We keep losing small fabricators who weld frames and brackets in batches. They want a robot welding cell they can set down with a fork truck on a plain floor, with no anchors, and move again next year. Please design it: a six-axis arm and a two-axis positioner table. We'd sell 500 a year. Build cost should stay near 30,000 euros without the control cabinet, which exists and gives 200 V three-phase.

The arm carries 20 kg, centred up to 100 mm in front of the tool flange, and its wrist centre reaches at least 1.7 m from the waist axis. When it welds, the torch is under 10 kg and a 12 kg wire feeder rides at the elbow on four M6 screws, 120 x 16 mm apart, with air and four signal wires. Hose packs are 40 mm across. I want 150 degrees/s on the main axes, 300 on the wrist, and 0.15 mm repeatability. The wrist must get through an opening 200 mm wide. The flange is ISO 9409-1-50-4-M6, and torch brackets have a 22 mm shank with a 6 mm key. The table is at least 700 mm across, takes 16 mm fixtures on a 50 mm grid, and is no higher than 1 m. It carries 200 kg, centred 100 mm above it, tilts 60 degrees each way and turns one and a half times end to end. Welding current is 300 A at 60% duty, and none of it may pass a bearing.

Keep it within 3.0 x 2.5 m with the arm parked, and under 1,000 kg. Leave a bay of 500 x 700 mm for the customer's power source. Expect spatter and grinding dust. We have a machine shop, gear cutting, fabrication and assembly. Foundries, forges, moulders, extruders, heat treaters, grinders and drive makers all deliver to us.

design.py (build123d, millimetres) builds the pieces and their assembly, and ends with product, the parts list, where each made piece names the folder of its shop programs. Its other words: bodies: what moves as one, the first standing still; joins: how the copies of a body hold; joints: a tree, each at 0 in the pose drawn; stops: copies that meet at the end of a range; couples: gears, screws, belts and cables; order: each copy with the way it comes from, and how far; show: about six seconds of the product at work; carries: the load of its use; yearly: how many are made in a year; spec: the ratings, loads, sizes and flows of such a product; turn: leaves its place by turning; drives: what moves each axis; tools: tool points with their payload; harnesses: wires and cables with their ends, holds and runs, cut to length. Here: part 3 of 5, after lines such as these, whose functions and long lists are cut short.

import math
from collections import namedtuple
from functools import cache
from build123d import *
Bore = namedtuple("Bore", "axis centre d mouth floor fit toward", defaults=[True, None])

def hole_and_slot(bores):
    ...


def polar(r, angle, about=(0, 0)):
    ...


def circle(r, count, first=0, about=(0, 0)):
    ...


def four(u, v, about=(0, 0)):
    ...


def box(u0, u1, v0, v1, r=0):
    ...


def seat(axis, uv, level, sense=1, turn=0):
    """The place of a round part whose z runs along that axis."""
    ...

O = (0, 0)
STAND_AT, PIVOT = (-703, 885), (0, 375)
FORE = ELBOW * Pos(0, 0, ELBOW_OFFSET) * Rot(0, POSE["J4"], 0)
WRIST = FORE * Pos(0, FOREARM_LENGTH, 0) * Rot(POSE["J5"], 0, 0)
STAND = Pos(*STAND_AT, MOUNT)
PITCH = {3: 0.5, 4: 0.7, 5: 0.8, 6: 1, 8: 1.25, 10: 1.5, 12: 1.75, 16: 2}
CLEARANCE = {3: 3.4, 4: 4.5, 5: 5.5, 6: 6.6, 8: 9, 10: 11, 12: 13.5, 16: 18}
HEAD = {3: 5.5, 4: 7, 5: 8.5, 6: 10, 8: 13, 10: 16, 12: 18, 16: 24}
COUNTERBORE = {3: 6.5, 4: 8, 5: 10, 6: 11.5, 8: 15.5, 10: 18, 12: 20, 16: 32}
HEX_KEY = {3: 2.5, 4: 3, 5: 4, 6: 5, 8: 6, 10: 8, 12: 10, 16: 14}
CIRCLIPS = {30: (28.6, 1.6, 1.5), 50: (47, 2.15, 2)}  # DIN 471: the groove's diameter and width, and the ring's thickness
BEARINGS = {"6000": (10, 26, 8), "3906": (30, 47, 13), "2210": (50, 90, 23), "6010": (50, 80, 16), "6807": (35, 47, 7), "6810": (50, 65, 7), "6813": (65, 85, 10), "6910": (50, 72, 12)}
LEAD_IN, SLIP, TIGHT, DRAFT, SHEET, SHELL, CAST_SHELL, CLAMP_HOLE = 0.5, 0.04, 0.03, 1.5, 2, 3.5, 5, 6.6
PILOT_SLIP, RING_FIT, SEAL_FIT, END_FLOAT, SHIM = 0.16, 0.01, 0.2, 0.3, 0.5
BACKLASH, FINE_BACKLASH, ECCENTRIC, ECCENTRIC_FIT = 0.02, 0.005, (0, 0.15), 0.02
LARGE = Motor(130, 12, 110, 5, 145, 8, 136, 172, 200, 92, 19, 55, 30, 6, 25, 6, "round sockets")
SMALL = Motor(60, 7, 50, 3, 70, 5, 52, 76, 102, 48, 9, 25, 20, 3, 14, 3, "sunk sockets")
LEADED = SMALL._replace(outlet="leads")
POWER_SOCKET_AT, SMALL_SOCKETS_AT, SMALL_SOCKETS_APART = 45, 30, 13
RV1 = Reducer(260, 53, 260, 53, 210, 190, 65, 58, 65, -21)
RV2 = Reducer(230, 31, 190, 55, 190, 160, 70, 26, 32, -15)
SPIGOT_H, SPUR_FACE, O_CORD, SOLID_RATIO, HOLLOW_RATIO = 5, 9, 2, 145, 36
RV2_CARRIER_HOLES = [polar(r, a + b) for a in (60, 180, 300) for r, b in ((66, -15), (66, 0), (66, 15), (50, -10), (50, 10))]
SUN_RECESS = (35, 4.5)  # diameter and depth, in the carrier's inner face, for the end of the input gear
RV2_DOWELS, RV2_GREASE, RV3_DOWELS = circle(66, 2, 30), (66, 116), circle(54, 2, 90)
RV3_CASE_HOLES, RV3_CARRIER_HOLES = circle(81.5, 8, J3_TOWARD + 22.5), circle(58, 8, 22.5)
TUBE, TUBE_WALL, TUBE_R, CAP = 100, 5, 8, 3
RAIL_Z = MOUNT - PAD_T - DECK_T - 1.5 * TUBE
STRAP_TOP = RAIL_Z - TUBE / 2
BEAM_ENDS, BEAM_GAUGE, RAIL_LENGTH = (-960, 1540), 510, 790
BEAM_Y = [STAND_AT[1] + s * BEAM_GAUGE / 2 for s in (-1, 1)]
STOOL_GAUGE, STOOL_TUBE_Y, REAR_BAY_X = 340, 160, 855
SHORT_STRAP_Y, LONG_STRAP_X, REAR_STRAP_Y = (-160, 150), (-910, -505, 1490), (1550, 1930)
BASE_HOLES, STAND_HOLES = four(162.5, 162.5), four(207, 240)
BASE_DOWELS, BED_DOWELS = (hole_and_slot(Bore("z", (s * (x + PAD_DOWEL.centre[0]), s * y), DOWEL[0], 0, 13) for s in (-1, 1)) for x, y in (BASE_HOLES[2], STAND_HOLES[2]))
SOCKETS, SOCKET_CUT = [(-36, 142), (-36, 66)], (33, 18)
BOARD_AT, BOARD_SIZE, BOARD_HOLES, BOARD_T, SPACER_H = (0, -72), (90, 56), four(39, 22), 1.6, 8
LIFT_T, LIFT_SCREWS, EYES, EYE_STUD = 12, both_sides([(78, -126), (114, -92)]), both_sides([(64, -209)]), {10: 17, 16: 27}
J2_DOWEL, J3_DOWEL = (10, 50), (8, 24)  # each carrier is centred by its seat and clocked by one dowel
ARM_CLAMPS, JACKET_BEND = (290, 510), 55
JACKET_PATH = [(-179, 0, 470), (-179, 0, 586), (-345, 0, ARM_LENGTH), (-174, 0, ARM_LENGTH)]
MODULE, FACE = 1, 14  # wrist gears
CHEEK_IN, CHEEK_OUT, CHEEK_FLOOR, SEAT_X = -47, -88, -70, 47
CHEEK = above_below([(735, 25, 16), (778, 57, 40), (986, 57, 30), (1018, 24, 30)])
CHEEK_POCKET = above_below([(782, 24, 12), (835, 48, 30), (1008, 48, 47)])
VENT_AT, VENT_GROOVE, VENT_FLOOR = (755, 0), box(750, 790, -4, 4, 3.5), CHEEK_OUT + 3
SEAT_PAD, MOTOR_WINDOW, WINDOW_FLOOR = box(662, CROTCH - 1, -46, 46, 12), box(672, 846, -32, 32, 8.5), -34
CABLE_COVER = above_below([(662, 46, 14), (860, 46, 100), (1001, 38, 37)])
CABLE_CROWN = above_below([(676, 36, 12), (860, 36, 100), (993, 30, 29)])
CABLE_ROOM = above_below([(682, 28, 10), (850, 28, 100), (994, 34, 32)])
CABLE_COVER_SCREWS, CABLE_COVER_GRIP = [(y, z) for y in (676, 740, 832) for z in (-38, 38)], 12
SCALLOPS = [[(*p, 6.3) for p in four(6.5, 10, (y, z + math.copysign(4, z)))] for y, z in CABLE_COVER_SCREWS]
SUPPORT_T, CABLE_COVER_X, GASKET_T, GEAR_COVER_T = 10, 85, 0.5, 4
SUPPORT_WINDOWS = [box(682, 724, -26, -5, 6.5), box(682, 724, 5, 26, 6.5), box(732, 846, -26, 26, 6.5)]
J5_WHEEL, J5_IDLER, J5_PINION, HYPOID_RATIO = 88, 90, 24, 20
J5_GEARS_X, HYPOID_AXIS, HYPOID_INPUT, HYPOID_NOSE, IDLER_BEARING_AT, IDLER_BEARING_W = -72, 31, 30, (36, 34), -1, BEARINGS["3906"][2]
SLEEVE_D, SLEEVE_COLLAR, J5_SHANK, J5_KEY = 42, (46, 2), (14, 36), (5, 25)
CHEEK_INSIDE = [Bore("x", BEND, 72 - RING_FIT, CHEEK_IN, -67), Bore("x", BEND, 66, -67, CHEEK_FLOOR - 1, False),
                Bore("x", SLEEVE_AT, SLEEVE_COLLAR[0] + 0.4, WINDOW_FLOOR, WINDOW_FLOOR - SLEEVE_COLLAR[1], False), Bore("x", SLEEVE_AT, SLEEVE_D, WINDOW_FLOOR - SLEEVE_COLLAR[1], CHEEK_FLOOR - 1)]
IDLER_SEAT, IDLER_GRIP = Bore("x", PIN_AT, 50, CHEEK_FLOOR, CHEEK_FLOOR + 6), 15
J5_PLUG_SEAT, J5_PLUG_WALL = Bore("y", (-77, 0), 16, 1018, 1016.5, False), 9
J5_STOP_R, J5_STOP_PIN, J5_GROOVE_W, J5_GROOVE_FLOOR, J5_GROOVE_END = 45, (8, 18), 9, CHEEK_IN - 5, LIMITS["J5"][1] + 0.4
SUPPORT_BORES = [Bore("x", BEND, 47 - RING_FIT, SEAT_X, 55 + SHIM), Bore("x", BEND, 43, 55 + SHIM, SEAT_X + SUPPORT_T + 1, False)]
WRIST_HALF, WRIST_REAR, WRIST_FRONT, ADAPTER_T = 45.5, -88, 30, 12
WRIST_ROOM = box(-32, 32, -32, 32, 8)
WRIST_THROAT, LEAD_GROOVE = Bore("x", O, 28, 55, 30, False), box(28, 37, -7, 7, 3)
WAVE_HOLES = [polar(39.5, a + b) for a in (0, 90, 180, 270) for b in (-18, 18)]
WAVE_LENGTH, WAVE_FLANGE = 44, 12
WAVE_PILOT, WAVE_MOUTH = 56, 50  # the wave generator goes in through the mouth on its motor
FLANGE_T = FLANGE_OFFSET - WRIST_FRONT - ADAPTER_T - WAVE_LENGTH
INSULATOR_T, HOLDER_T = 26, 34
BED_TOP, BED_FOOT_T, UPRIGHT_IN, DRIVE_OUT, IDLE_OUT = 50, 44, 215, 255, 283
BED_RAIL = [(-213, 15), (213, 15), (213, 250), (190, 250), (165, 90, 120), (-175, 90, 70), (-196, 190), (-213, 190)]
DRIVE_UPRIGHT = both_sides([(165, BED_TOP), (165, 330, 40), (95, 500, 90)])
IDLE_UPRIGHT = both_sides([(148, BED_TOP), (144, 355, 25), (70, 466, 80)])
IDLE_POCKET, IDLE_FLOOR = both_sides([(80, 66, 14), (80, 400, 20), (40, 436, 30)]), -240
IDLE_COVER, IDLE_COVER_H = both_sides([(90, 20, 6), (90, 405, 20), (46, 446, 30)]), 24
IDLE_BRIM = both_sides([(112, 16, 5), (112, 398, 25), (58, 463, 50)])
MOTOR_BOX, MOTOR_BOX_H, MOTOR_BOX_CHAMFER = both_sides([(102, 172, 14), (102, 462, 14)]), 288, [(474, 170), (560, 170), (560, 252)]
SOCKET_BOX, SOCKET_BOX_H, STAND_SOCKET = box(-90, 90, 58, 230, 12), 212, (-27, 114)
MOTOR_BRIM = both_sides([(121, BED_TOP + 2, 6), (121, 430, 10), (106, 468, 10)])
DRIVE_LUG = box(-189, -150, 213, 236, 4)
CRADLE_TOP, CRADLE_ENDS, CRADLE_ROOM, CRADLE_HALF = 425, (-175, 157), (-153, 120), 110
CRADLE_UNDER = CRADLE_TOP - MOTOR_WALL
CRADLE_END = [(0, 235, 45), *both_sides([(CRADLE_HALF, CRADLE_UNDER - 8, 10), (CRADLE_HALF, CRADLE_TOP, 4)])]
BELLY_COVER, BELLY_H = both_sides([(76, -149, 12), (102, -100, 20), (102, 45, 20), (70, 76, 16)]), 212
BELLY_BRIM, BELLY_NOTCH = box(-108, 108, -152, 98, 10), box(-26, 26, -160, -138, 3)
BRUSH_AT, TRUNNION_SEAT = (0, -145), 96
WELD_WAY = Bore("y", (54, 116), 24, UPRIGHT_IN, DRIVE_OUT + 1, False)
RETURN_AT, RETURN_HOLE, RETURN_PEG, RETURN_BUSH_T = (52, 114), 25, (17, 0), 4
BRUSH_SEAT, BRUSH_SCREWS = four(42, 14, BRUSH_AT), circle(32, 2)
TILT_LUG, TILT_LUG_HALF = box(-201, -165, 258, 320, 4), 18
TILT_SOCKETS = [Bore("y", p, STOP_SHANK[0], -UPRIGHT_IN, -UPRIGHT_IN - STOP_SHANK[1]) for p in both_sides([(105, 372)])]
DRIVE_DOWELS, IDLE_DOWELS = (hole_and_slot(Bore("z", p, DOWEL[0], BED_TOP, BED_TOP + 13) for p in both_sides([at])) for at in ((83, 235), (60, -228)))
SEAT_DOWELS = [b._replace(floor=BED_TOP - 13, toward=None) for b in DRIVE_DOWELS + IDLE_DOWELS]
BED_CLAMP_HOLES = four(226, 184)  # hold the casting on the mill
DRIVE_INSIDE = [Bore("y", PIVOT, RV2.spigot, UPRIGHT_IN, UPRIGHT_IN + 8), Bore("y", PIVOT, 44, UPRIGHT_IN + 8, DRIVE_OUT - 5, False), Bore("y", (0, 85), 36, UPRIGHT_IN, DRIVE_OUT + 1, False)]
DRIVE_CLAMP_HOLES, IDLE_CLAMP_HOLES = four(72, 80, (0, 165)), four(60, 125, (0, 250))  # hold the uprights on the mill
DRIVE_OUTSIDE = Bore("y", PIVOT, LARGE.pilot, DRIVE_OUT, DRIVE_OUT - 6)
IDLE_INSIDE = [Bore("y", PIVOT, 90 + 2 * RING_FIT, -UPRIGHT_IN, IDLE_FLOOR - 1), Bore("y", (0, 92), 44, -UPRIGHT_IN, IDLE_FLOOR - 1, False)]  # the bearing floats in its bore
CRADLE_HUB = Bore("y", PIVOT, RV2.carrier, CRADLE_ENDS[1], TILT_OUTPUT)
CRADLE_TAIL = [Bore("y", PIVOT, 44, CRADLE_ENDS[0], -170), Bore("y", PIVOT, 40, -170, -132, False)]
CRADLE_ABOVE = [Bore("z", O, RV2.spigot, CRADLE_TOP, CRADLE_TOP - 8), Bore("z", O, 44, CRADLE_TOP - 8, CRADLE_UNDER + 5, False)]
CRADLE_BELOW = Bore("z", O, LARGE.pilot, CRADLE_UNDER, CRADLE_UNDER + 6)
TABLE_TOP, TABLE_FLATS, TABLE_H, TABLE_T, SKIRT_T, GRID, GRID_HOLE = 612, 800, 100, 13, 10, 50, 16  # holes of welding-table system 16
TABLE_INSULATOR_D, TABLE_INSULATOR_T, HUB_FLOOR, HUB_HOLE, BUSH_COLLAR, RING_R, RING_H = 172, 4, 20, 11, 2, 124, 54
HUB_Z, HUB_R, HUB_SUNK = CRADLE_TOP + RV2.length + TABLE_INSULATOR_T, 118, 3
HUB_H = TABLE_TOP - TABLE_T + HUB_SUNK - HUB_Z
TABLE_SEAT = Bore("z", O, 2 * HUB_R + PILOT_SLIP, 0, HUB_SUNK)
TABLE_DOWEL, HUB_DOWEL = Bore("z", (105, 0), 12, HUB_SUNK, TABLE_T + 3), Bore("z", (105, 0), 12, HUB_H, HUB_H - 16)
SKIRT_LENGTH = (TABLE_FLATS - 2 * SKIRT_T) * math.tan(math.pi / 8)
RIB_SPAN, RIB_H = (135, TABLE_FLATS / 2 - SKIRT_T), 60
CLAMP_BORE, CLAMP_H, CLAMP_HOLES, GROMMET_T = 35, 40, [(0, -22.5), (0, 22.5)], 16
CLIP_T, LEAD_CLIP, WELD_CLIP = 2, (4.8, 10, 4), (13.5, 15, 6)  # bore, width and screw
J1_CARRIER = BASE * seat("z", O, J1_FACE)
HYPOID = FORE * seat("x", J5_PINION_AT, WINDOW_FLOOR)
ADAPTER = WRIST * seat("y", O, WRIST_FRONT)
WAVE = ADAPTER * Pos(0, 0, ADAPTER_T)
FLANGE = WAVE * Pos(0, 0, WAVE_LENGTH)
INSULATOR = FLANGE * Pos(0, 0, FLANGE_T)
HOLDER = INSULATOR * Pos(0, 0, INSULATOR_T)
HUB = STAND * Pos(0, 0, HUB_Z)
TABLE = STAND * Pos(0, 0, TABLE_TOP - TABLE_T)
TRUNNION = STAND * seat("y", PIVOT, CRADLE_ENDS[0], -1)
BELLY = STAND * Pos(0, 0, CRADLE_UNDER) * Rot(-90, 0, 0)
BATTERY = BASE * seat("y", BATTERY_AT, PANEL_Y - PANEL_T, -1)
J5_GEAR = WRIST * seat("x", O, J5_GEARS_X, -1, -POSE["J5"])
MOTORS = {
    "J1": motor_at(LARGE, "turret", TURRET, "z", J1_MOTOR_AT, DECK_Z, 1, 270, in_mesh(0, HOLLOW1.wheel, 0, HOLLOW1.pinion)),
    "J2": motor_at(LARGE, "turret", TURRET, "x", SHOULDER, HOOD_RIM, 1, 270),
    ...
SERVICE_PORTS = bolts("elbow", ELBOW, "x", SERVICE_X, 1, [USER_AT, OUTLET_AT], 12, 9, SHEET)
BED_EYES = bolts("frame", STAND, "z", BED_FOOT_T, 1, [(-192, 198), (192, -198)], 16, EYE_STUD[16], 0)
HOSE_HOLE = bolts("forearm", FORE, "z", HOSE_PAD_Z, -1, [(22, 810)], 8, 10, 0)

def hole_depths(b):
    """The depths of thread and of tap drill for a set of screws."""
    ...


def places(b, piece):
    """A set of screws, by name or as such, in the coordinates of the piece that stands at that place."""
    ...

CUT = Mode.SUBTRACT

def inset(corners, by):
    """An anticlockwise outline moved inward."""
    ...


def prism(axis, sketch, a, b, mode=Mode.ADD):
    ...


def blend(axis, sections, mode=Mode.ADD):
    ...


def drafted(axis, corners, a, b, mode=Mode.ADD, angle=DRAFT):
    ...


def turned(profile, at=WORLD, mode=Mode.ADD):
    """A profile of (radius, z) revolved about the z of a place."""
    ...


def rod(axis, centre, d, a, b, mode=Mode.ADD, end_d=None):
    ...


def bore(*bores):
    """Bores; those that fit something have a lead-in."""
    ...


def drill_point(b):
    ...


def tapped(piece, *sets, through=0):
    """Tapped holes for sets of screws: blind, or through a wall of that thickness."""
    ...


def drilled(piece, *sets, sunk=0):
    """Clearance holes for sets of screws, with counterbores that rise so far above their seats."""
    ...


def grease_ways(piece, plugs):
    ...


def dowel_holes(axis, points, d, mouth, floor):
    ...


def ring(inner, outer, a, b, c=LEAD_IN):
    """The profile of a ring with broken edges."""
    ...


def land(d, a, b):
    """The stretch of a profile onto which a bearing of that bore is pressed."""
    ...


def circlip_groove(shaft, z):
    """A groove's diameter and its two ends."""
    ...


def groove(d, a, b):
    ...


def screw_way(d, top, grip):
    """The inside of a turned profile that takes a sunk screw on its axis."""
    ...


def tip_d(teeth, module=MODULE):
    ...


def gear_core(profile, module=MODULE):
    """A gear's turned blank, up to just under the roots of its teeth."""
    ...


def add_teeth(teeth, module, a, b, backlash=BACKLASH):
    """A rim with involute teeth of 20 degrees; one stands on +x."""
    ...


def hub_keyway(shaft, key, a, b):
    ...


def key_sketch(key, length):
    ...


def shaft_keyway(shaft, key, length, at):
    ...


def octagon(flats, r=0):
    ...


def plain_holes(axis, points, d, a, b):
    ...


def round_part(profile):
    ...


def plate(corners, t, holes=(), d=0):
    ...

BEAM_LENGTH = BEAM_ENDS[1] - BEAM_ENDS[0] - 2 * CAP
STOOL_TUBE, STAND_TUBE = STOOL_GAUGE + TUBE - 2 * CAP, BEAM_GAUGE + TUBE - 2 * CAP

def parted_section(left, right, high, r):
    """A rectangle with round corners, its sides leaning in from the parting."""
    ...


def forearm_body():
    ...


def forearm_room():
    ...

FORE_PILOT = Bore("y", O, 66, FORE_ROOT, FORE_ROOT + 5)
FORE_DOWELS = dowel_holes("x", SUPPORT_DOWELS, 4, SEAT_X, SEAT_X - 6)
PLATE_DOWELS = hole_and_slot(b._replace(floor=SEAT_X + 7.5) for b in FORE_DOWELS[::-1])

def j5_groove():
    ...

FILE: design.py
def make_forearm():
    with BuildPart() as part:
        add(forearm_body())
        add(forearm_room(), mode=CUT)
        prism("x", MOTOR_WINDOW, WINDOW_FLOOR, SEAT_X, CUT)
        prism("x", CHEEK_POCKET, CHEEK_OUT, CHEEK_FLOOR, CUT)
        prism("x", VENT_GROOVE, CHEEK_OUT, VENT_FLOOR, CUT)
        prism("x", j5_groove(), CHEEK_IN, J5_GROOVE_FLOOR, CUT)
        bore(FORE_PILOT, *CHEEK_INSIDE, IDLER_SEAT, J5_PLUG_SEAT, *FORE_DOWELS)
        drilled(FORE, "Hypoid screw", sunk=10)
        tapped(FORE, "Spindle screw", "Gear cover screw", "Support screw", HOSE_HOLE)
        tapped(FORE, "Idler screw", through=CHEEK_IN - IDLER_SEAT.floor)
        tapped(FORE, "J5 grease plug", through=J5_PLUG_WALL)
    return part.part


def make_gear_cover():
    with BuildPart() as part:
        prism("x", CHEEK, CHEEK_OUT - GASKET_T, CHEEK_OUT - GASKET_T - GEAR_COVER_T)
        drilled(FORE, "Gear cover screw")
        tapped(FORE, "J5 vent plug", through=GEAR_COVER_T)
    return part.part


def make_gear_cover_gasket():
    with BuildPart() as part:
        prism("x", CHEEK, CHEEK_OUT, CHEEK_OUT - GASKET_T)
        for opening in (CHEEK_POCKET, VENT_GROOVE):
            prism("x", opening, CHEEK_OUT, CHEEK_OUT - GASKET_T, CUT)
        drilled(FORE, "Gear cover screw")
    return part.part


def make_wrist_support():
    with BuildPart() as part:
        prism("x", CABLE_COVER, SEAT_X, SEAT_X + SUPPORT_T)
        for window in SUPPORT_WINDOWS:
            prism("x", window, SEAT_X, SEAT_X + SUPPORT_T, CUT)
        bore(*SUPPORT_BORES, *PLATE_DOWELS)
        drilled(FORE, "Support screw", sunk=6)
        tapped(FORE, "Cable cover screw", "Lead clip screw", through=SUPPORT_T)
    return part.part


@cache
def cable_cover_body():
    seat_x = SEAT_X + SUPPORT_T
    with BuildPart() as part:
        blend("x", [(seat_x, CABLE_COVER), (seat_x + 17, inset(CABLE_COVER, 1)), (CABLE_COVER_X - 2, inset(CABLE_CROWN, -4)), (CABLE_COVER_X, CABLE_CROWN)])
        blend("x", [(seat_x, CABLE_ROOM), (CABLE_COVER_X - 7, inset(CABLE_ROOM, 1)), (CABLE_COVER_X - 4, inset(CABLE_ROOM, 4))], CUT)
    return part.part


def make_cable_cover():
    with BuildPart() as part:
        add(cable_cover_body())
        for scallop in SCALLOPS:
            prism("x", scallop, SEAT_X + SUPPORT_T + CABLE_COVER_GRIP, CABLE_COVER_X, CUT)
        drilled(FORE, "Cable cover screw")
    return part.part


# The J5 gear train
J5_WHEEL_PROFILE = [(0, 2), *land(50, 2, 0.3), (25.3, 0), *ring(0, tip_d(J5_WHEEL), 0, FACE, 0.2)[2:6], (0, FACE)]
IDLER_BORE, IDLER_JOURNAL, IDLER_FOOT = 47 - TIGHT, 30 + RING_FIT, IDLER_SEAT.floor - IDLER_SEAT.mouth  # the bore is 47 N6: it alone holds the idler on the 3906 bearing's turning ring
IDLER_PROFILE = [(IDLER_BORE / 2, 0.5), (24, 0), *ring(0, tip_d(J5_IDLER), 0, FACE, 0.2)[2:6], (21.5, FACE), *((r, IDLER_BEARING_AT + IDLER_BEARING_W) for r in (21.5, IDLER_BORE / 2))]
IDLER_SHOULDER = IDLER_SEAT.floor - J5_GEARS_X + IDLER_BEARING_AT
IDLER_GROOVE, IDLER_PIN_H = circlip_groove(30, IDLER_SHOULDER + IDLER_BEARING_W), 24
J5_SHANK_D = J5_SHANK[0] + 2 * RING_FIT
J5_PINION_PROFILE = [(0, -J5_SHANK[1]), (6.5, -J5_SHANK[1]), (J5_SHANK_D / 2, 1 - J5_SHANK[1]), (J5_SHANK_D / 2, -2), (10, -2), (10, 0), *ring(0, tip_d(J5_PINION), 0, FACE, 0.2)[2:6], (0, FACE)]
J5_KEY_AT = -2 - J5_SHANK[1] / 2
ECCENTRIC_STOCK, SLEEVE_LENGTH = 0.4, HYPOID_NOSE[1] + 1
SLEEVE_PROFILE = [(HYPOID_NOSE[0] / 2 + 0.7, 0), (SLEEVE_COLLAR[0] / 2, 0), (SLEEVE_COLLAR[0] / 2, SLEEVE_COLLAR[1]), ((SLEEVE_D - ECCENTRIC_FIT) / 2, SLEEVE_COLLAR[1]),
                  *ring(0, SLEEVE_D - ECCENTRIC_FIT, 0, SLEEVE_LENGTH)[4:6], *(((HYPOID_NOSE[0] - ECCENTRIC_STOCK) / 2, z) for z in (SLEEVE_LENGTH, 1))]
IDLER_PIN_PROFILE = [*ring(0, IDLER_SEAT.d - ECCENTRIC_FIT, 0, IDLER_FOOT)[2:6], (17, IDLER_FOOT), (17, IDLER_SHOULDER),
                     *(((IDLER_JOURNAL + ECCENTRIC_STOCK) / 2, z) for z in (IDLER_SHOULDER, IDLER_PIN_H - 1)), (IDLER_JOURNAL / 2 - 0.7, IDLER_PIN_H), *screw_way(8, IDLER_PIN_H, IDLER_GRIP)]
SLEEVE_SLOT, SLEEVE_SLOT_FLOOR = box(-2, 2, -25, 25), SLEEVE_LENGTH - 2  # for a pin spanner, as are the pin's two holes
IDLER_PINS = [Bore("z", p, 2.5, IDLER_PIN_H, IDLER_PIN_H - 4, False) for p in circle(11, 2, 90)]


def make_j5_pinion():
    with BuildPart() as part:
        gear_core(J5_PINION_PROFILE)
        shaft_keyway(J5_SHANK[0], *J5_KEY, J5_KEY_AT)
        add_teeth(J5_PINION, MODULE, 0, FACE, FINE_BACKLASH)
    return part.part


def make_hypoid_sleeve():
    with BuildPart() as part:
        turned(SLEEVE_PROFILE)
        rod("z", ECCENTRIC, HYPOID_NOSE[0], 0, SLEEVE_LENGTH, CUT)
        prism("z", SLEEVE_SLOT, SLEEVE_SLOT_FLOOR, SLEEVE_LENGTH, CUT)
    return part.part


def make_j5_idler():
    with BuildPart() as part:
        gear_core(IDLER_PROFILE)
        add_teeth(J5_IDLER, MODULE, 0, FACE, FINE_BACKLASH)
    return part.part


def make_idler_pin():
    with BuildPart() as part:
        turned(IDLER_PIN_PROFILE)
        turned(box(IDLER_JOURNAL / 2, 20, IDLER_SHOULDER, IDLER_PIN_H), Pos(*ECCENTRIC), CUT)
        groove(*IDLER_GROOVE)
        bore(*IDLER_PINS)
    return part.part


def make_j5_wheel():
    with BuildPart() as part:
        gear_core(J5_WHEEL_PROFILE)
        drilled(J5_GEAR, "J5 wheel screw", sunk=7)
        add_teeth(J5_WHEEL, MODULE, 0, FACE, FINE_BACKLASH)
    return part.part


# ---------------------------------------------------------------- wrist
DRIVE_TRUNNION = [(0, 40), (29.5, 40), (29.5, 46), *land(50, 46, 73.5), (24.5, 74), (0, 74)]
SEAL_SLEEVE_BORE = 50 - TIGHT
SEAL_SLEEVE_PROFILE = ring(SEAL_SLEEVE_BORE, 56, 46, 55)  # the hard track of the J5 oil seal, shrunk on over sealant
J5_STOP_HOLE = Bore("x", (-J5_STOP_R, 0), J5_STOP_PIN[0], -45.2, -31)
CABLE_TRUNNION = [(0, 40), (22, 40), (22, 46), (19.5, 46), (19.5, 48), *land(35, 48, 54.5), (17, 55), (0, 55)]
WRIST_DOWELS = dowel_holes("y", [(0, -39), (0, 39)], 4, WRIST_FRONT, WRIST_FRONT - 6)
ADAPTER_DOWELS = hole_and_slot(dowel_holes("z", [b.centre for b in WRIST_DOWELS], 4, 0, ADAPTER_T + 1))


def wrist_section(half, high, r):
    return parted_section(-half, half, high, r)


@cache
def wrist_body():
    with BuildPart() as part:
        blend("y", [(WRIST_REAR, wrist_section(37, 33, 12)), (WRIST_REAR + 8, wrist_section(43, 40, 14)), (-35, wrist_section(WRIST_HALF, 46, 16)),
                    (WRIST_FRONT - 14, wrist_section(WRIST_HALF, 50, 18)), (WRIST_FRONT, wrist_section(WRIST_HALF, 46, 30))])
        prism("x", [(WRIST_REAR, 0), (WRIST_REAR + 1, 40), (WRIST_REAR - 5, 40), (WRIST_REAR - 5, -40), (WRIST_REAR + 1, -40)], -50, 50, CUT)
    return part.part


def make_wrist_housing():
    with BuildPart() as part:
        add(wrist_body())
        turned(DRIVE_TRUNNION, seat("x", O, 0, -1))
        turned(CABLE_TRUNNION, seat("x", O, 0))
        prism("y", WRIST_ROOM, WRIST_REAR + 9, WRIST_FRONT, CUT)
        prism("y", LEAD_GROOVE, 0, WRIST_FRONT, CUT)
        bore(WRIST_THROAT._replace(floor=31), J5_STOP_HOLE, *WRIST_DOWELS)
        tapped(WRIST, "J5 wheel screw", "Strain wave screw")
    return part.part


def make_seal_sleeve():
    return round_part(SEAL_SLEEVE_PROFILE)


ADAPTER_PROFILE = [*ring(SMALL.pilot, 90, 0, ADAPTER_T)[:6], *ring(WAVE_PILOT, 90, 0, ADAPTER_T)[6:], *((d / 2, ADAPTER_T - 4) for d in (WAVE_PILOT, SMALL.pilot))]

# The tool face is ISO 9409-1-50-4-M6: a rim of 63, a recess of 31.5 and a dowel hole of 6
FLANGE_PROFILE = [(10, 0.5), (10.5, 0), *ring(0, 63, 0, FLANGE_T)[2:6], (16.25, FLANGE_T), (15.75, FLANGE_T - 0.5), (15.75, FLANGE_T - 6), (10, FLANGE_T - 6)]
FLANGE_DOWEL = Bore("z", (25, 0), 6, FLANGE_T, FLANGE_T - 8)
INSULATOR_DOWEL = Bore("z", (25, 0), 6, 0, 9)
INSULATOR_PROFILE = [(0, -4), (15.2, -4), (15.7, -3.5), (15.7, 0), *ring(0, 66, 0, INSULATOR_T)[2:6], (10.95, INSULATOR_T), (10.95, INSULATOR_T + 2.5), (10.45, INSULATOR_T + 3), (0, INSULATOR_T + 3)]
# The holder takes the 22 mm shank of a torch bracket with its DIN 6885 key; the hose pack runs outside the arm
TORCH_SHANK, TORCH_KEY, HOLDER_DOWEL_AT = 22, 6, (19.5, 0)
HOLDER_PROFILE = ring(TORCH_SHANK, 56, 0, HOLDER_T, 1)
HOLDER_DOWELS = Bore("z", HOLDER_DOWEL_AT, 5, INSULATOR_T, INSULATOR_T - 7), Bore("z", HOLDER_DOWEL_AT, 5, 0, 7)


def make_j6_adapter():
    with BuildPart() as part:
        turned(ADAPTER_PROFILE)
        bore(*ADAPTER_DOWELS)
        drilled(ADAPTER, "Strain wave screw")
        tapped(ADAPTER, "J6 motor screw", through=ADAPTER_T)
    return part.part


def make_tool_flange():
    with BuildPart() as part:
        turned(FLANGE_PROFILE)
        bore(FLANGE_DOWEL)
        drilled(FLANGE, "Flange screw", sunk=6)
        tapped(FLANGE, "Insulator screw", through=FLANGE_T)
    return part.part


def make_insulator():
    with BuildPart() as part:
        turned(INSULATOR_PROFILE)
        bore(INSULATOR_DOWEL, HOLDER_DOWELS[0])
        drilled(INSULATOR, "Insulator screw", sunk=17)
        tapped(INSULATOR, "Holder screw")
    return part.part


def make_torch_holder():
    with BuildPart() as part:
        turned(HOLDER_PROFILE)
        hub_keyway(TORCH_SHANK, TORCH_KEY, 0, HOLDER_T)
        bore(HOLDER_DOWELS[1])
        drilled(HOLDER, "Holder screw", sunk=11)
        tapped(HOLDER, "Torch set screw", through=20)
    return part.part


def make_encoder_board():
    w, h = BOARD_SIZE
    return plate(box(-w / 2, w / 2, -h / 2, h / 2), BOARD_T, BOARD_HOLES, 3.2)


# ---------------------------------------------------------------- positioner
@cache
def bed_body():
    with BuildPart() as part:
        for x, y in four(193, 230):
            foot = box(x - 53, x + 53, y - 56, y + 56, 10)
            blend("z", [(0, foot), (BED_FOOT_T - 4, inset(foot, 1)), (BED_FOOT_T, inset(foot, 4))])
        for ends in ((-IDLE_OUT, -205), (205, 285)):
            drafted("z", box(-168, 168, *ends, 6), 0, BED_TOP)
        for x in (-150, 150):
            blend("x", [(x - 20, inset(BED_RAIL, 3)), (x - 16, BED_RAIL), (x + 16, BED_RAIL), (x + 20, inset(BED_RAIL, 3))])
    return part.part


def make_bed():
    with BuildPart() as part:
        add(bed_body())
        plain_holes("z", BED_CLAMP_HOLES, CLAMP_HOLE, 0, BED_FOOT_T)
        bore(*BED_DOWELS, *SEAT_DOWELS)
        tapped(STAND, BED_EYES)
        drilled(STAND, "Stand screw", sunk=12)
        drilled(STAND, "Drive upright screw", "Idle upright screw", sunk=26)
    return part.part


@cache
def drive_upright_body():
    with BuildPart() as part:  # the stand is in three dowelled castings
        drafted("y", [(c[0], c[1] - 5 * (c[1] == BED_TOP), *c[2:]) for c in DRIVE_UPRIGHT], UPRIGHT_IN, DRIVE_OUT)
        drafted("y", DRIVE_LUG, UPRIGHT_IN, DRIVE_OUT)
        split(bisect_by=Plane.XY.offset(BED_TOP))
    return part.part


def make_drive_upright():
    with BuildPart() as part:
        add(drive_upright_body())
        bore(*DRIVE_INSIDE, DRIVE_OUTSIDE, WELD_WAY, *DRIVE_DOWELS)
        plain_holes("y", DRIVE_CLAMP_HOLES, CLAMP_HOLE, UPRIGHT_IN, DRIVE_OUT)
        grease_ways(STAND, "Tilt grease plug")
        tapped(STAND, "Drive upright screw", "Tilt case screw", "Tilt motor screw", "Motor box screw", "Drive bracket screw", "Weld bracket screw", "Stand earth screw")
    return part.part


@cache
def idle_upright_body():
    shape = [(c[0], c[1] - 12 * (c[1] == BED_TOP), *c[2:]) for c in IDLE_UPRIGHT]
    with BuildPart() as part:
        blend("y", [(-UPRIGHT_IN, inset(shape, -6)), (6 - IDLE_OUT, inset(shape, -4)), (-IDLE_OUT, shape)])
        drafted("y", IDLE_POCKET, -IDLE_OUT, IDLE_FLOOR, CUT, 3)
        split(bisect_by=Plane.XY.offset(BED_TOP))
    return part.part


def make_idle_upright():
    with BuildPart() as part:
        add(idle_upright_body())
        bore(*IDLE_INSIDE, *TILT_SOCKETS, *IDLE_DOWELS)
        plain_holes("y", IDLE_CLAMP_HOLES, CLAMP_HOLE, -UPRIGHT_IN, IDLE_FLOOR)
        tapped(STAND, "Idle upright screw", "Idle cover screw", "Idle bracket screw")
    return part.part


@cache
def cradle_body():
    near, far, under, top = CRADLE_ENDS[0] + 0.5, CRADLE_ROOM[1] + 15, CRADLE_UNDER - 5, CRADLE_TOP - 0.5
    side = [(near, 255), (near + 26, 255), (near + 26, under), (far, under), (far, top), (near, top)]
    with BuildPart() as part:
        blend("x", [(-CRADLE_HALF - 1, inset(side, 2.4)), (0, side), (CRADLE_HALF + 1, inset(side, 2.4))])
        prism("y", CRADLE_END, near - 1, far + 1, Mode.INTERSECT)
        rod("z", O, 2 * CRADLE_HALF + 2, CRADLE_TOP - 10, CRADLE_TOP)
        prism("z", BRUSH_SEAT, CRADLE_TOP - 10, CRADLE_TOP)
        rod("y", PIVOT, TRUNNION_SEAT, near + 10, CRADLE_ENDS[0])
        blend("x", [(-TILT_LUG_HALF, inset(TILT_LUG, 0.5)), (0, TILT_LUG), (TILT_LUG_HALF, inset(TILT_LUG, 0.5))])
        turned([(0, CRADLE_ROOM[1] - 9), (CRADLE_HALF - 1, CRADLE_ROOM[1] + 2, 4), (CRADLE_HALF, CRADLE_ENDS[1]), (0, CRADLE_ENDS[1])], seat("y", PIVOT, 0))
        prism("x", box(*CRADLE_ROOM, 200, CRADLE_UNDER), -130, 130, CUT)
    return part.part


def make_cradle():
    with BuildPart() as part:
        add(cradle_body())
        bore(CRADLE_HUB, *CRADLE_TAIL, *CRADLE_ABOVE, CRADLE_BELOW)
        drilled(STAND, "Tilt carrier screw")
        grease_ways(STAND, "Turn grease plug")
        tapped(STAND, "Turn case screw", "Turn motor screw", "Trunnion screw", "Belly screw", "Brush screw", "Cradle bracket screw", "Weld clip screw")
    return part.part


TRUNNION_SHOULDER = 41  # its flange passes the bore of the idle upright
TRUNNION_PROFILE = [(18.5, -3), (19.5, -4), (21.5, -4), (22 - SLIP / 2, -3.5), (22 - SLIP / 2, 0), *ring(0, 86, 0, 12)[2:6], (29, 12), (29, TRUNNION_SHOULDER), *land(50, TRUNNION_SHOULDER, 69.5),
                    (24.5, 70), (21.5, 70), (18.5, 67)]
TRUNNION_GROOVE = circlip_groove(50, TRUNNION_SHOULDER + BEARINGS["2210"][2])
HUB_PROFILE = [O, (TABLE_INSULATOR_D / 2, 0), *ring(TABLE_INSULATOR_D, 2 * HUB_R, -6, HUB_H)[:6], (92, HUB_H), (88, HUB_FLOOR), (0, HUB_FLOOR)]
TABLE_INSULATOR_PROFILE = [(0, -TABLE_INSULATOR_T), (RV2.carrier / 2, -TABLE_INSULATOR_T), *ring(RV2.carrier, TABLE_INSULATOR_D - SLIP, -11, 0)[:6], O]
RING_PROFILE = ring(2 * HUB_R - 0.1, 2 * RING_R, -6, RING_H - 6)


def make_trunnion():
    with BuildPart() as part:
        turned(TRUNNION_PROFILE)
        groove(*TRUNNION_GROOVE)
        drilled(TRUNNION, "Trunnion screw")
    return part.part


def hub_holes():
    return [(p.position.X, p.position.Y) for p in places("Turn carrier screw", HUB)[1]]


def make_table_hub():
    with BuildPart() as part:
        turned(HUB_PROFILE)
        plain_holes("z", hub_holes(), HUB_HOLE, 0, HUB_FLOOR)
        bore(HUB_DOWEL)
        drill_point(HUB_DOWEL)
        tapped(HUB, "Table screw", "Ring screw")
    return part.part


def make_table_insulator():
    with BuildPart() as part:
        turned(TABLE_INSULATOR_PROFILE)
        plain_holes("z", hub_holes(), CLEARANCE[8], -TABLE_INSULATOR_T, 0)
    return part.part


def make_collector_ring():
    with BuildPart() as part:
        turned(RING_PROFILE)
        drilled(HUB, "Ring screw")
    return part.part


def pan(corners, level, height, wall):
    """A drafted pan across y with a chamfered edge; with `wall`, the room in it."""
    s, lean = math.copysign(1, height), abs(height) * math.tan(math.radians(1))
    blend("y", [(level, inset(corners, wall)), (level + height - s * (4 + 0.4 * wall), inset(corners, wall + lean)), (level + height - s * wall, inset(corners, 4 + 0.4 * wall + lean))])


def idle_cover_form(wall=0):
    with BuildPart() as part:
        pan(IDLE_COVER, -IDLE_OUT, -IDLE_COVER_H, wall)
        if not wall:
            drafted("y", IDLE_BRIM, -IDLE_OUT, -IDLE_OUT - CAST_SHELL)
    return part.part


def make_idle_cover():
    with BuildPart() as part:
        add(idle_cover_form())
        add(idle_cover_form(CAST_SHELL), mode=CUT)
        drilled(STAND, "Idle cover screw")
    return part.part


def belly_form(wall=0):
    with BuildPart() as part:
        pan(BELLY_COVER, 0, BELLY_H, wall)
        if not wall:
            drafted("y", BELLY_BRIM, 0, CAST_SHELL)
    return part.part


def belly_notch():
    """Where the cables come in from the trunnion."""
    with BuildPart() as part:
        drafted("y", BELLY_NOTCH, 0, 42)
    return part.part


def make_belly_cover():
    with BuildPart() as part:
        add(belly_form())
        add(belly_form(CAST_SHELL), mode=CUT)
        add(belly_notch(), mode=CUT)
        drilled(BELLY, "Belly screw")
    return part.part


def motor_box_form(wall=0):
    with BuildPart() as part:
        pan(MOTOR_BOX, DRIVE_OUT, MOTOR_BOX_H, wall)
        prism("x", inset(MOTOR_BOX_CHAMFER, -wall), -110, 110, CUT)
        pan(SOCKET_BOX, DRIVE_OUT, SOCKET_BOX_H, wall)
        if wall:
            drafted("y", [(*p, 3) for p in four(*SOCKET_CUT, STAND_SOCKET)], DRIVE_OUT + SOCKET_BOX_H - wall - 1, DRIVE_OUT + SOCKET_BOX_H)
        else:
            drafted("y", MOTOR_BRIM, DRIVE_OUT, DRIVE_OUT + CAST_SHELL)
    return part.part


RETURN_HOLES = [Bore("y", (RETURN_AT[0] + x, RETURN_AT[1]), d, DRIVE_OUT + SOCKET_BOX_H, DRIVE_OUT + SOCKET_BOX_H - CAST_SHELL, False) for x, d in ((0, RETURN_HOLE), (RETURN_PEG[0], 4))]


def make_motor_box():
    with BuildPart() as part:
        add(motor_box_form())
        add(motor_box_form(CAST_SHELL), mode=CUT)
        drilled(STAND, "Motor box screw", "Stand socket screw")
        bore(*RETURN_HOLES)
    return part.part


# The table is stress-relieved, faced, drilled and reamed after welding
GRID_STEPS = [GRID * (k + 0.5) for k in range(-TABLE_FLATS // GRID // 2, TABLE_FLATS // GRID // 2)]
TOP_HOLES = [(x, y) for k, x in enumerate(GRID_STEPS) for y in GRID_STEPS[::(-1) ** k] if (abs(x) + abs(y)) / math.sqrt(2) < TABLE_FLATS / 2 - 20 and not abs(x) == abs(y) == 1.5 * GRID]
SKIRT_HOLES = [(GRID * (k - 2.5), TABLE_T - GRID * (row + 0.5)) for k in range(6) for row in range(2)]
TABLE_OUTLINE, TABLE_PLATE = octagon(TABLE_FLATS, 3), 15


def make_table_top():
    with BuildPart() as part:
        prism("z", TABLE_OUTLINE, 0, TABLE_T)
        plain_holes("z", TOP_HOLES, GRID_HOLE, 0, TABLE_T)
        bore(TABLE_SEAT, TABLE_DOWEL)
        drilled(TABLE, "Table screw")
    return part.part


def make_table_skirt():
    return plate(box(-SKIRT_LENGTH / 2, SKIRT_LENGTH / 2, TABLE_T - TABLE_H, 0), SKIRT_T, SKIRT_HOLES, GRID_HOLE)


def make_table_rib():
    a, b = RIB_SPAN
    return plate([(a, -RIB_H), (b, -RIB_H), (b, -10), (b - 10, 0), (a, 0)], SKIRT_T)


# ---------------------------------------------------------------- bought parts
def screw(kind, d, length):
    top = {"ISO4762": d, "ISO7380": 0.55 * d, "ISO4026": 0}[kind]
    button = (0.95 if d < 6 else 0.875) * d
    head = {"ISO4762": [(HEAD[d] / 2, 0), (HEAD[d] / 2, 0.9 * d), (0.45 * HEAD[d], d)], "ISO7380": [(button, 0), (0.9 * button, 0.22 * d), (0.45 * d, top)], "ISO4026": []}[kind]
    with BuildPart() as part:
        turned([(0, -length), (d / 2 - 0.4, -length), (d / 2, 0.4 - length), (d / 2, 0), *head, (0, top)])
        with BuildSketch(Plane.XY.offset(top)):
            RegularPolygon(HEX_KEY[d] / 2 if kind == "ISO4762" else 0.3 * d, 6, major_radius=False)
        extrude(amount=-0.4 * d, mode=CUT)
    return part.part


def nut(d, flats, height):
    return plate(circle(flats / math.sqrt(3), 6), height, [O], d)


def washer(inner, outer, t):
    return round_part(box(inner / 2, outer / 2, 0, t))


def dowel(d, length):
    return round_part([O, *ring(0, d, 0, length, 0.4)[2:6], (0, length)])


def parallel_key(key, length):
    with BuildPart() as part:
        prism("x", key_sketch(key, length), -key / 2, key / 2)
    return part.part


def bearing_ring(name, outer):
    """One ring of a ball bearing; the inner one carries the row of balls, which runs in the outer one's groove."""
    d, D, w = BEARINGS[name]
    step = (D - d) / 8
    a, b = d / 2 + step, D / 2 - step
    if outer:
        return round_part([(b, 0), *ring(0, D, 0, w, 0.3)[2:6], (b, w), (b, 0.75 * w), (b + step / 3, w / 2), (b, 0.25 * w)])
    return round_part([*ring(d, 0, 0, w, 0.3)[:2], (a, 0), (a, 0.25 * w), (b - 0.05, 0.25 * w), (b + step / 3 - 0.05, w / 2), (b - 0.05, 0.75 * w), (a, 0.75 * w), (a, w), *ring(d, 0, 0, w, 0.3)[6:]])


def oil_seal(d, D, w):
    r, R = d / 2, D / 2
    return round_part([(r + 1, 0), (R, 0), (R, w), (R - 1.2, w), (R - 1.2, 1.5), (r + 2, 1.5), (r + 1.6, w - 1), (r, w - 1), (r, w - 2)])


def o_ring(d):
    with BuildPart() as part:
        Torus((d + O_CORD) / 2, O_CORD / 2)
    return part.part


def o_ring_groove(d, level, sense):
    turned(box(d / 2 - 0.4, d / 2 + O_CORD + 0.4, *sorted((level, level + sense * 0.8 * O_CORD))), mode=CUT)


def is_small(m):
    return m in (SMALL, LEADED)


def journal(m):
    return m.shaft + (2 if is_small(m) else 5)


def motor_seal(m):
    """The DIN 3760 seal in a motor's pilot, which keeps the gears' grease from its brake."""
    return journal(m), journal(m) + 11, 7


def small_outlet(m, side):
    return (m.side / 2 - 1, side * SMALL_SOCKETS_APART / 2, SMALL_SOCKETS_AT), (1, 0, 0)


def power_socket(m):
    """The mouth of a motor's power socket and the way out of it."""
    return small_outlet(m, -1) if is_small(m) else ((m.side / 2 + 15, 15 if m is LARGE else 4, POWER_SOCKET_AT), (0, -1, 0))


def encoder_socket(m):
    return small_outlet(m, 1) if is_small(m) else ((m.coder / 2 + 9, 5, (m.brake + m.length) / 2), (0, -1, 0))


def motor_stator(m):
    half, (_, seal_d, seal_w) = m.side / 2, motor_seal(m)
    with BuildPart() as part:
        prism("z", box(-half, half, -half, half, 0.15 * m.side), 0, m.flange)
        prism("z", octagon(m.side - 2), m.flange, m.stator)
        turned([(0, -m.pilot_h), *ring(0, m.pilot - SLIP, -m.pilot_h, 1)[2:4], (m.pilot / 2 - SLIP / 2, 0), O])
        rod("z", O, journal(m) + 0.1, -m.pilot_h, m.stator, CUT)
        rod("z", O, seal_d, -m.pilot_h, seal_w - m.pilot_h, CUT)
        rod("z", O, half + 1, m.flange + 4, m.stator - 6, CUT)
        plain_holes("z", circle(m.circle / 2, 4, 45), CLEARANCE[m.screw], 0, m.flange)
        if not is_small(m):
            (x, y, z), _ = power_socket(m)
            prism("y", box(0.6 * half, x + 15, z - 15, z + 15, 4), y, y + 24)
            turned(box(8, 11.5, 0, 12), seat("y", (x, z), y), CUT)
            o_ring_groove(m.pilot + 2, 0, 1)
        elif m is SMALL:
            for ((x, y, z), _), half in ((power_socket(m), (5.1, 3.6)), (encoder_socket(m), (4.1, 2.7))):  # Micro-Fit 2x3 and JST PHD 6
                prism("x", four(*half, (y, z)), x - 6, x, CUT)
    return part.part


def motor_brake(m):
    return plate(octagon(m.side - 3), m.brake - m.stator, [O], journal(m) + 0.1)


def motor_encoder(m):
    r = m.coder / 2
    with BuildPart() as part:
        turned([(r - 3, m.brake), (r, m.brake), (r - 1, m.length, 5), (0, m.length), (0, m.length - 8), (r - 3, m.length - 8)])
        if not is_small(m):
            (x, y, z), _ = encoder_socket(m)
            prism("y", box(r - 5, x + 9, z - 9, z + 9, 3), y, y + 16)
            turned(box(4, 6, 0, 9), seat("y", (x, z), y), CUT)
    return part.part


def motor_rotor(m):
    r, j, drum, neck = m.shaft / 2, journal(m) / 2, m.side / 4, m.seat - m.reach
    with BuildPart() as part:
        turned([(0, -m.reach), (r - 0.5, -m.reach), (r, 0.5 - m.reach), (r, neck), (j, neck), (j, m.flange + 4.1), (drum, m.flange + 4.1), (drum, m.stator - 6.1), (j, m.stator - 6.1),
                (j, m.brake + 6), (m.coder / 3, m.brake + 6), (m.coder / 3, m.brake + 8), (0, m.brake + 8)])
        shaft_keyway(m.shaft, m.key, m.key_length, m.seat / 2 - m.reach)
        rod("z", O, m.end_screw, -m.reach, 16 - m.reach, CUT)
    return part.part


def keyed_bore(a, b):
    """The bore for a small motor's shaft with its key: it is warmed and slid on, and then has no play."""
    rod("z", O, SMALL.shaft - 2 * RING_FIT, a, b, CUT)
    hub_keyway(SMALL.shaft, SMALL.key, a, b)


def reducer_seal(rv):
    return rv.carrier, rv.carrier + 10, 7


def reducer_case(rv, unit, screws):
    r, pilot = rv.carrier / 2, (rv.spigot - PILOT_SLIP) / 2
    neck = [(rv.neck / 2, -rv.neck_h), (rv.neck / 2, -rv.flange)] if rv.neck < rv.case else []
    with BuildPart() as part:
        turned([(r + 5, -rv.neck_h), *neck, (rv.case / 2 - 1, -rv.flange), (rv.case / 2, 1 - rv.flange), (rv.case / 2, 0), (pilot, 0), (pilot, SPIGOT_H - 0.5),
                (rv.spigot / 2 - 0.5, SPIGOT_H), (r + 0.05, SPIGOT_H), (r + 0.05, rv.gears_at - 5), (r + 4, rv.gears_at - 5), (r + 4, 10 - rv.neck_h), (r + 0.05, 10 - rv.neck_h), (r + 0.05, 7 - rv.neck_h), (r + 5, 7 - rv.neck_h)])
        o_ring_groove(rv.spigot + 2, 0, -1)
        (drilled if neck else tapped)(unit, screws)
    return part.part


def crank_sizes(rv):
    """The radius of a reducer's three spur gears, and how far they stand from its axis."""
    gear = (rv.carrier / 2 - 3 - rv.sun / 2) / 2
    return gear - 0.2, rv.sun / 2 + gear


def reducer_carrier(rv):
    r, pilot, top = rv.carrier / 2, (rv.carrier - PILOT_SLIP) / 2, rv.gears_at - 1
    with BuildPart() as part:
        turned([(rv.bore / 2, -rv.length), (r - 1, -rv.length), (pilot, 1 - rv.length), (pilot, -1 - rv.neck_h), (r, -rv.neck_h), (r, 10.05 - rv.neck_h),
                (r + 3.95, 10.05 - rv.neck_h), (r + 3.95, top - 4.05), (r, top - 4.05), (r, top), (rv.bore / 2, top)])
        plain_holes("z", circle(crank_sizes(rv)[1], 3), 14, 4 - rv.length, top)
        o_ring_groove(rv.carrier - 8, -rv.length, 1)
        if rv is RV1:
            drilled(J1_CARRIER, "J1 carrier screw", sunk=20)
        else:
            plain_holes("z", RV2_CARRIER_HOLES if rv is RV2 else RV3_CARRIER_HOLES, 8, -rv.length, 18 - rv.length)
            bore(*dowel_holes("z", *((RV2_DOWELS, J2_DOWEL[0]) if rv is RV2 else (RV3_DOWELS, J3_DOWEL[0])), -rv.length, 15 - rv.length))
        if rv is RV2:
            plain_holes("z", [polar(*RV2_GREASE)], CLEARANCE[8], -rv.length, top)
            rod("z", O, SUN_RECESS[0], top - SUN_RECESS[1], top, CUT)
    return part.part


def reducer_crank(rv):
    r, z = crank_sizes(rv)[0], rv.gears_at
    return round_part([(0, 4 - rv.length), (7, 4 - rv.length), (7, z), (r, z), (r, z + SPUR_FACE), (0.7 * r, z + SPUR_FACE), (0.7 * r, z + SPUR_FACE - 2), (6, z + SPUR_FACE - 2), (6, z + SPUR_FACE + 1), (0, z + SPUR_FACE + 1)])


def input_sleeve(rv, h, unit, screws):
    r, top = h.sleeve / 2, h.bearing_at + BEARINGS[h.bearing][2] - 0.5
    slide = r - RING_FIT  # g6, with a long lead-in: the bearing comes on blind
    with BuildPart() as part:
        turned([(h.tube / 2 + 1, rv.gears_at - 0.7), (r, rv.gears_at - 0.7), (r, h.gear_at - 10), (h.hub / 2, h.gear_at - 10), (h.hub / 2, h.gear_at), (r, h.gear_at), (r, h.bearing_at - 2), (slide, h.bearing_at - 1),
                (slide, top - 2), (slide - 0.5, top), (h.tube / 2 + 1, top)])
        tapped(unit, screws, through=10)
    return part.part


def input_gear():
    m = LARGE
    with BuildPart() as part:
        turned([(3.3, -m.reach - 4), (RV2.sun / 2, -m.reach - 4), (RV2.sun / 2, m.seat - m.reach), (m.shaft / 2, m.seat - m.reach), (m.shaft / 2, -m.reach - 1), (3.3, -m.reach - 1)])
        hub_keyway(m.shaft, m.key, -m.reach, 0)
    return part.part


HYPOID_MOTOR = HYPOID.inverse() * MOTORS["J5"][2]
HYPOID_REACH = WINDOW_FLOOR - J5_GEARS_X


def hypoid_case():
    with BuildPart() as part:
        prism("z", [(-HYPOID_INPUT, -30), (28, -30, 10), (28, 30, 10), (-HYPOID_INPUT, 30)], 0, 2 * HYPOID_AXIS)
        rod("z", O, HYPOID_NOSE[0] - ECCENTRIC_FIT, -HYPOID_NOSE[1], 0)
        turned([(0, -HYPOID_NOSE[1]), (14.05, -HYPOID_NOSE[1]), (14.05, 7.9), (20, 7.9), (20, 21.7), (0, 21.7)], mode=CUT)
        turned([O, (25, 0), (25, -4), (9.05, -4), (9.05, -30), (0, -30)], HYPOID_MOTOR, CUT)
        tapped(HYPOID, "Hypoid screw", "J5 motor screw", through=11)
    return part.part


def hypoid_input():
    with BuildPart() as part:
        rod("z", O, 18, -29, -5)
        keyed_bore(-26, -5)
    return part.part


def hypoid_output():
    back, floor = -HYPOID_REACH, -J5_SHANK[1] - 1
    with BuildPart() as part:
        turned([(0, back - 21.6), (19.5, back - 21.6), (19.5, back - 8), (14, back - 8), (14, -2), (7.5, -2), (J5_SHANK[0] / 2, -2.5), (J5_SHANK[0] / 2, floor), (0, floor)])
        hub_keyway(J5_SHANK[0], J5_KEY[0], floor, 0)
    return part.part


def wave_case():
    pilot, mouth = (WAVE_PILOT - SLIP) / 2, WAVE_MOUTH / 2
    with BuildPart() as part:
        turned([(mouth, -3), (pilot - 0.5, -3), (pilot, -2.5), (pilot, 0), (45, 0), (45, WAVE_FLANGE), (35, WAVE_FLANGE), (35, WAVE_LENGTH - 3), (34, WAVE_LENGTH - 2), (28.05, WAVE_LENGTH - 2),
                (28.05, 36), (31, 33), (28.05, 30), (28.05, 27), (25.5, 27), (25.5, 2), (mouth, 2)])
        plain_holes("z", WAVE_HOLES, CLEARANCE[4], 0, WAVE_FLANGE)
    return part.part


def wave_flexspline():
    with BuildPart() as part:
        turned([(24.4, 3), (25.4, 3), (25.4, 28), (28, 28), (28, 30), (30.95, 33), (28, 36), (28, WAVE_LENGTH), (10 - SLIP / 2, WAVE_LENGTH), (10 - SLIP / 2, WAVE_LENGTH + 3), (0, WAVE_LENGTH + 3), (0, 26), (24.4, 26)])
        tapped(WAVE, "Flange screw", through=10)
    return part.part


def wave_generator():
    """It slides onto the motor's keyed shaft, and a screw draws it up to the shoulder."""
    m = LEADED
    tip, shoulder, hole = -m.reach, m.seat - m.reach, CLEARANCE[m.end_screw] / 2
    with BuildPart() as part:
        turned([(hole, tip - 4), (9, tip - 4), (9, tip), (23.8, tip), (24.3, tip + 0.5), (24.3, tip + 9), (9, tip + 9), (9, shoulder), (m.shaft / 2 + 0.3, shoulder), (m.shaft / 2, shoulder - 0.3),
                (m.shaft / 2, tip - 1), (hole, tip - 1)])
        hub_keyway(m.shaft, m.key, tip, shoulder)
    return part.part


def locknut():
    with BuildPart() as part:
        turned([(25, -14), (35, -14), (35, -3), (29, 0), (25, 0)])
        with PolarLocations(35, 4):
            Box(5, 6, 30, mode=CUT)
    return part.part


def eye_bolt(d):
    collar = {10: 25, 16: 35}[d]  # DIN 580: the eye's bore is the collar's diameter
    with BuildPart() as part:
        turned([(0, -EYE_STUD[d]), (d / 2, -EYE_STUD[d]), (d / 2, 0), (collar / 2, 0), (collar / 2, 0.16 * collar), (0.28 * collar, 0.32 * collar), (0, 0.32 * collar)])
        with Locations(Pos(0, 0, 0.92 * collar) * Rot(90, 0, 0)):
            Torus(0.7 * collar, 0.2 * collar)
    return part.part


def circlip(shaft):
    d, _, t = CIRCLIPS[shaft]
    with BuildPart() as part:
        turned(box(d / 2, 0.6 * shaft, 0, t))
        prism("z", box(0, shaft, -1.5, 1.5), 0, t, CUT)
        plain_holes("z", [(0.54 * shaft, s * 4) for s in (-1, 1)], 1.2, 0, t)
    return part.part


def levelling_foot():
    return round_part([O, (24, 0), (24, 6), (12, 16), (8, 18), (8, STRAP_TOP + 12), (0, STRAP_TOP + 12)])


def loom_clamp():
    with BuildPart() as part:
        prism("x", [(-29, 0), (29, 0), (29, CLAMP_H, 3), (-29, CLAMP_H, 3)], -10, 10)
        rod("x", (0, CLAMP_H / 2), CLAMP_BORE, -10, 10, CUT)
        plain_holes("z", CLAMP_HOLES, CLEARANCE[5], 0, CLAMP_H)
        plain_holes("z", CLAMP_HOLES, COUNTERBORE[5], CLAMP_H - 6, CLAMP_H)
    return part.part


def loom_jacket():
    with BuildPart() as part:
        with BuildLine() as way:
            FilletPolyline(*JACKET_PATH, radius=JACKET_BEND)
        with BuildSketch(Plane(JACKET_PATH[0])):
            Circle(CLAMP_BORE / 2)
            Circle(CLAMP_BORE / 2 - 1.5, mode=CUT)
        sweep(path=way.wire())
    return part.part


def cable_clip(d, width, screw_d):
    """A cushioned P-clip; its loop lies one width from its screw."""
    with BuildPart() as part:
        prism("z", box(-width / 2, width, -width / 2, width / 2), 0, CLIP_T)
        turned(ring(d, d + 2 * CLIP_T - 0.4, -width / 2, width / 2), seat("y", (width, d / 2 + CLIP_T + 0.1), 0))
        plain_holes("z", [O], CLEARANCE[screw_d], 0, CLIP_T)
    return part.part


def fitting(d, stud, flats, height, way, tail=0):
    """A hexagon fitting on a threaded stud, with a way through it; a bulkhead union has a tail."""
    with BuildPart() as part:
        prism("z", circle(flats / math.sqrt(3), 6), 0, 5)
        rod("z", O, flats - 2, 5, height)
        rod("z", O, d, -stud, 0)
        if tail:
            rod("z", O, d - 2.5, -stud - tail, -stud)
        rod("z", O, way, -stud - tail, height, CUT)
    return part.part


def user_socket():
    with BuildPart() as part:
        add(fitting(12, SERVICE_PORTS.length, 16, 13, 9))
        rod("z", O, 9.5, -SERVICE_PORTS.length, 6)
    return part.part


def return_bush():
    with BuildPart() as part:
        turned([(10, 0.5 - CAST_SHELL), (RETURN_HOLE / 2 - 0.1, 0.5 - CAST_SHELL), (RETURN_HOLE / 2 - 0.1, 0), (20, 0), (20, RETURN_BUSH_T), (10, RETURN_BUSH_T)])
        rod("z", RETURN_PEG, 3.8, -4, 0)
    return part.part


def socket_housing(code):
    with BuildPart() as part:
        prism("z", box(-48, 48, -28, 28, 5), 0, 5)
        drafted("z", box(-37, 37, -24, 24, 6), 5, 30)
        for x in (-26, 26):  # locking levers
            prism("x", box(-29, 29, 10, 24, 3), x - 4, x + 4)
        turned([(0, 30), (23, 30), (23, 42, 2), (16, 42), (16, 33), (0, 33)])
        for angle in (90, 90 + code):  # coding keys: only its own plug goes in
            rod("z", polar(16, angle), 5, 32, 42)
        plain_holes("z", four(42, 21), CLEARANCE[4], 0, 5)
        add(socket_insert(), mode=CUT)
    return part.part


def socket_insert():
    with BuildPart() as part:
        prism("z", box(-31, 31, -16, 16, 3), -16, 20)
        prism("z", box(-34, 34, -19, 19, 3), 6, 9)
    return part.part


CELLS = four(14.5, 16)


def battery_box():
    with BuildPart() as part:
        prism("z", box(-36, 36, -52, 52, 5), 0, 5)
        prism("z", box(-30, 30, -35, 35, 4), -52, 0)
        plain_holes("z", CELLS, 26.4, -46, 5)  # IEC 60086 R14
        tapped(BATTERY, "Battery cap screw")
        plain_holes("z", four(29, 46), CLEARANCE[4], 0, 5)
    return part.part


def battery_cap():
    with BuildPart() as part:
        drafted("z", box(-35, 35, -40, 40, 5), 5, 16, angle=5)
        drilled(BATTERY, "Battery cap screw", sunk=8)
    return part.part


def brush_holder():
    with BuildPart() as part:
        prism("z", box(-40, 40, -12, 12, 4), 0, 8)
        prism("z", box(-24, 24, -12, 12, 2), 8, 106)
        prism("y", box(-20, 20, 70, 102), 12, 30)  # the brush: 40 x 32, so 23 A a cm2
        rod("z", (0, -BRUSH_AT[1]), 2 * RING_R, 60, 110, CUT)
        plain_holes("z", BRUSH_SCREWS, CLEARANCE[6], 0, 8)
    return part.part


# ---------------------------------------------------------------- parts list: each piece with the body and the place of its copies
PIECES, SHAPES, COPIES = {}, {}, {}
# The aluminium castings that carry load are solution-treated and aged to T6 before they are machined
IRON, CAST_ALU, ALU, STEEL, SHEET_STEEL, SHAFT_STEEL, GEAR_STEEL = "cast iron", "aluminium A356", "aluminium 6061-T6", "mild steel S235", "steel DC01", "steel C45", "case-hardening steel 16MnCr5"
YELLOW, GREY, BLACK = "#e9c228 paint", "#b4b6b9 paint", "blackened steel"


def made(name, make, material, finish, *copies, **more):
    PIECES[name], SHAPES[name], COPIES[name] = {"folder": name.lower().replace(" ", "_"), "material": material, "finish": finish, **more}, make, list(copies)


def bought(name, make, sold_as, *copies, **more):
    PIECES[name], SHAPES[name], COPIES[name] = {"bought": sold_as, **more}, make, list(copies)


def on(body, spots):
    return [(body, place) for place in spots]


def thread(d, start, end, male=False, pitch=None):
    return {"male": male, "d": d, "pitch": pitch or PITCH[d], "from": start, "to": end}


def threads_for(piece, screws, depth=None):
    b, at = places(screws, piece)
    return [thread(b.d, p.position, (p * Pos(0, 0, -(depth or hole_depths(b)[0]))).position) for p in at]


def every(*names):
    return [f"{name}-{k + 1}" for name in names for k in range(len(COPIES[name]))]


def copies(name):
    shape = SHAPES[name]()
    return [place * shape for _, place in COPIES[name]]


ACROSS = Rot(0, 0, 90)
SIDES = (-1, 1)

RAIL_RUNS = [(x0 + s * gauge / 2, y + way * TUBE / 2, way) for x0, gauge, y, way in ((0, STOOL_GAUGE, BEAM_Y[0], -1), (REAR_BAY_X, BEAM_GAUGE, BEAM_Y[1], 1)) for s in SIDES]
TUBES = {"Beam": (BEAM_LENGTH, SIDES, [Pos(sum(BEAM_ENDS) / 2, y, RAIL_Z) for y in BEAM_Y]),
         "Rail": (RAIL_LENGTH - CAP, (1,), [Pos(x, y + way * (RAIL_LENGTH - CAP) / 2, RAIL_Z) * Rot(0, 0, 90 * way) for x, y, way in RAIL_RUNS]),
         "Stool tube": (STOOL_TUBE, SIDES, [Pos(0, s * STOOL_TUBE_Y, RAIL_Z + TUBE) for s in SIDES]),
         "Stand tube": (STAND_TUBE, SIDES, [Pos(STAND_AT[0] + x, STAND_AT[1], RAIL_Z + TUBE) * ACROSS for x, _ in STAND_HOLES[:2]])}
CAPS = [(f"{name}-{k + 1}", place * seat("x", O, s * length / 2, s)) for name, (length, ends, spots) in TUBES.items() for k, place in enumerate(spots) for s in ends]
STRAPS = [*((f"Short strap-{k + 1}", STOOL_GAUGE, Pos(0, y, STRAP_TOP), ("Rail-1", "Rail-2")) for k, y in enumerate(SHORT_STRAP_Y)),
          *((f"Long strap-{k + 1}", BEAM_GAUGE, Pos(x, STAND_AT[1], STRAP_TOP) * Rot(0, 0, -90), ("Beam-2", "Beam-1")) for k, x in enumerate(LONG_STRAP_X)),
          *((f"Long strap-{k + 4}", BEAM_GAUGE, Pos(REAR_BAY_X, y, STRAP_TOP), ("Rail-3", "Rail-4")) for k, y in enumerate(REAR_STRAP_Y))]
GUSSET_SIDE = (1, -1, 1, -1, -1, 1, -1)
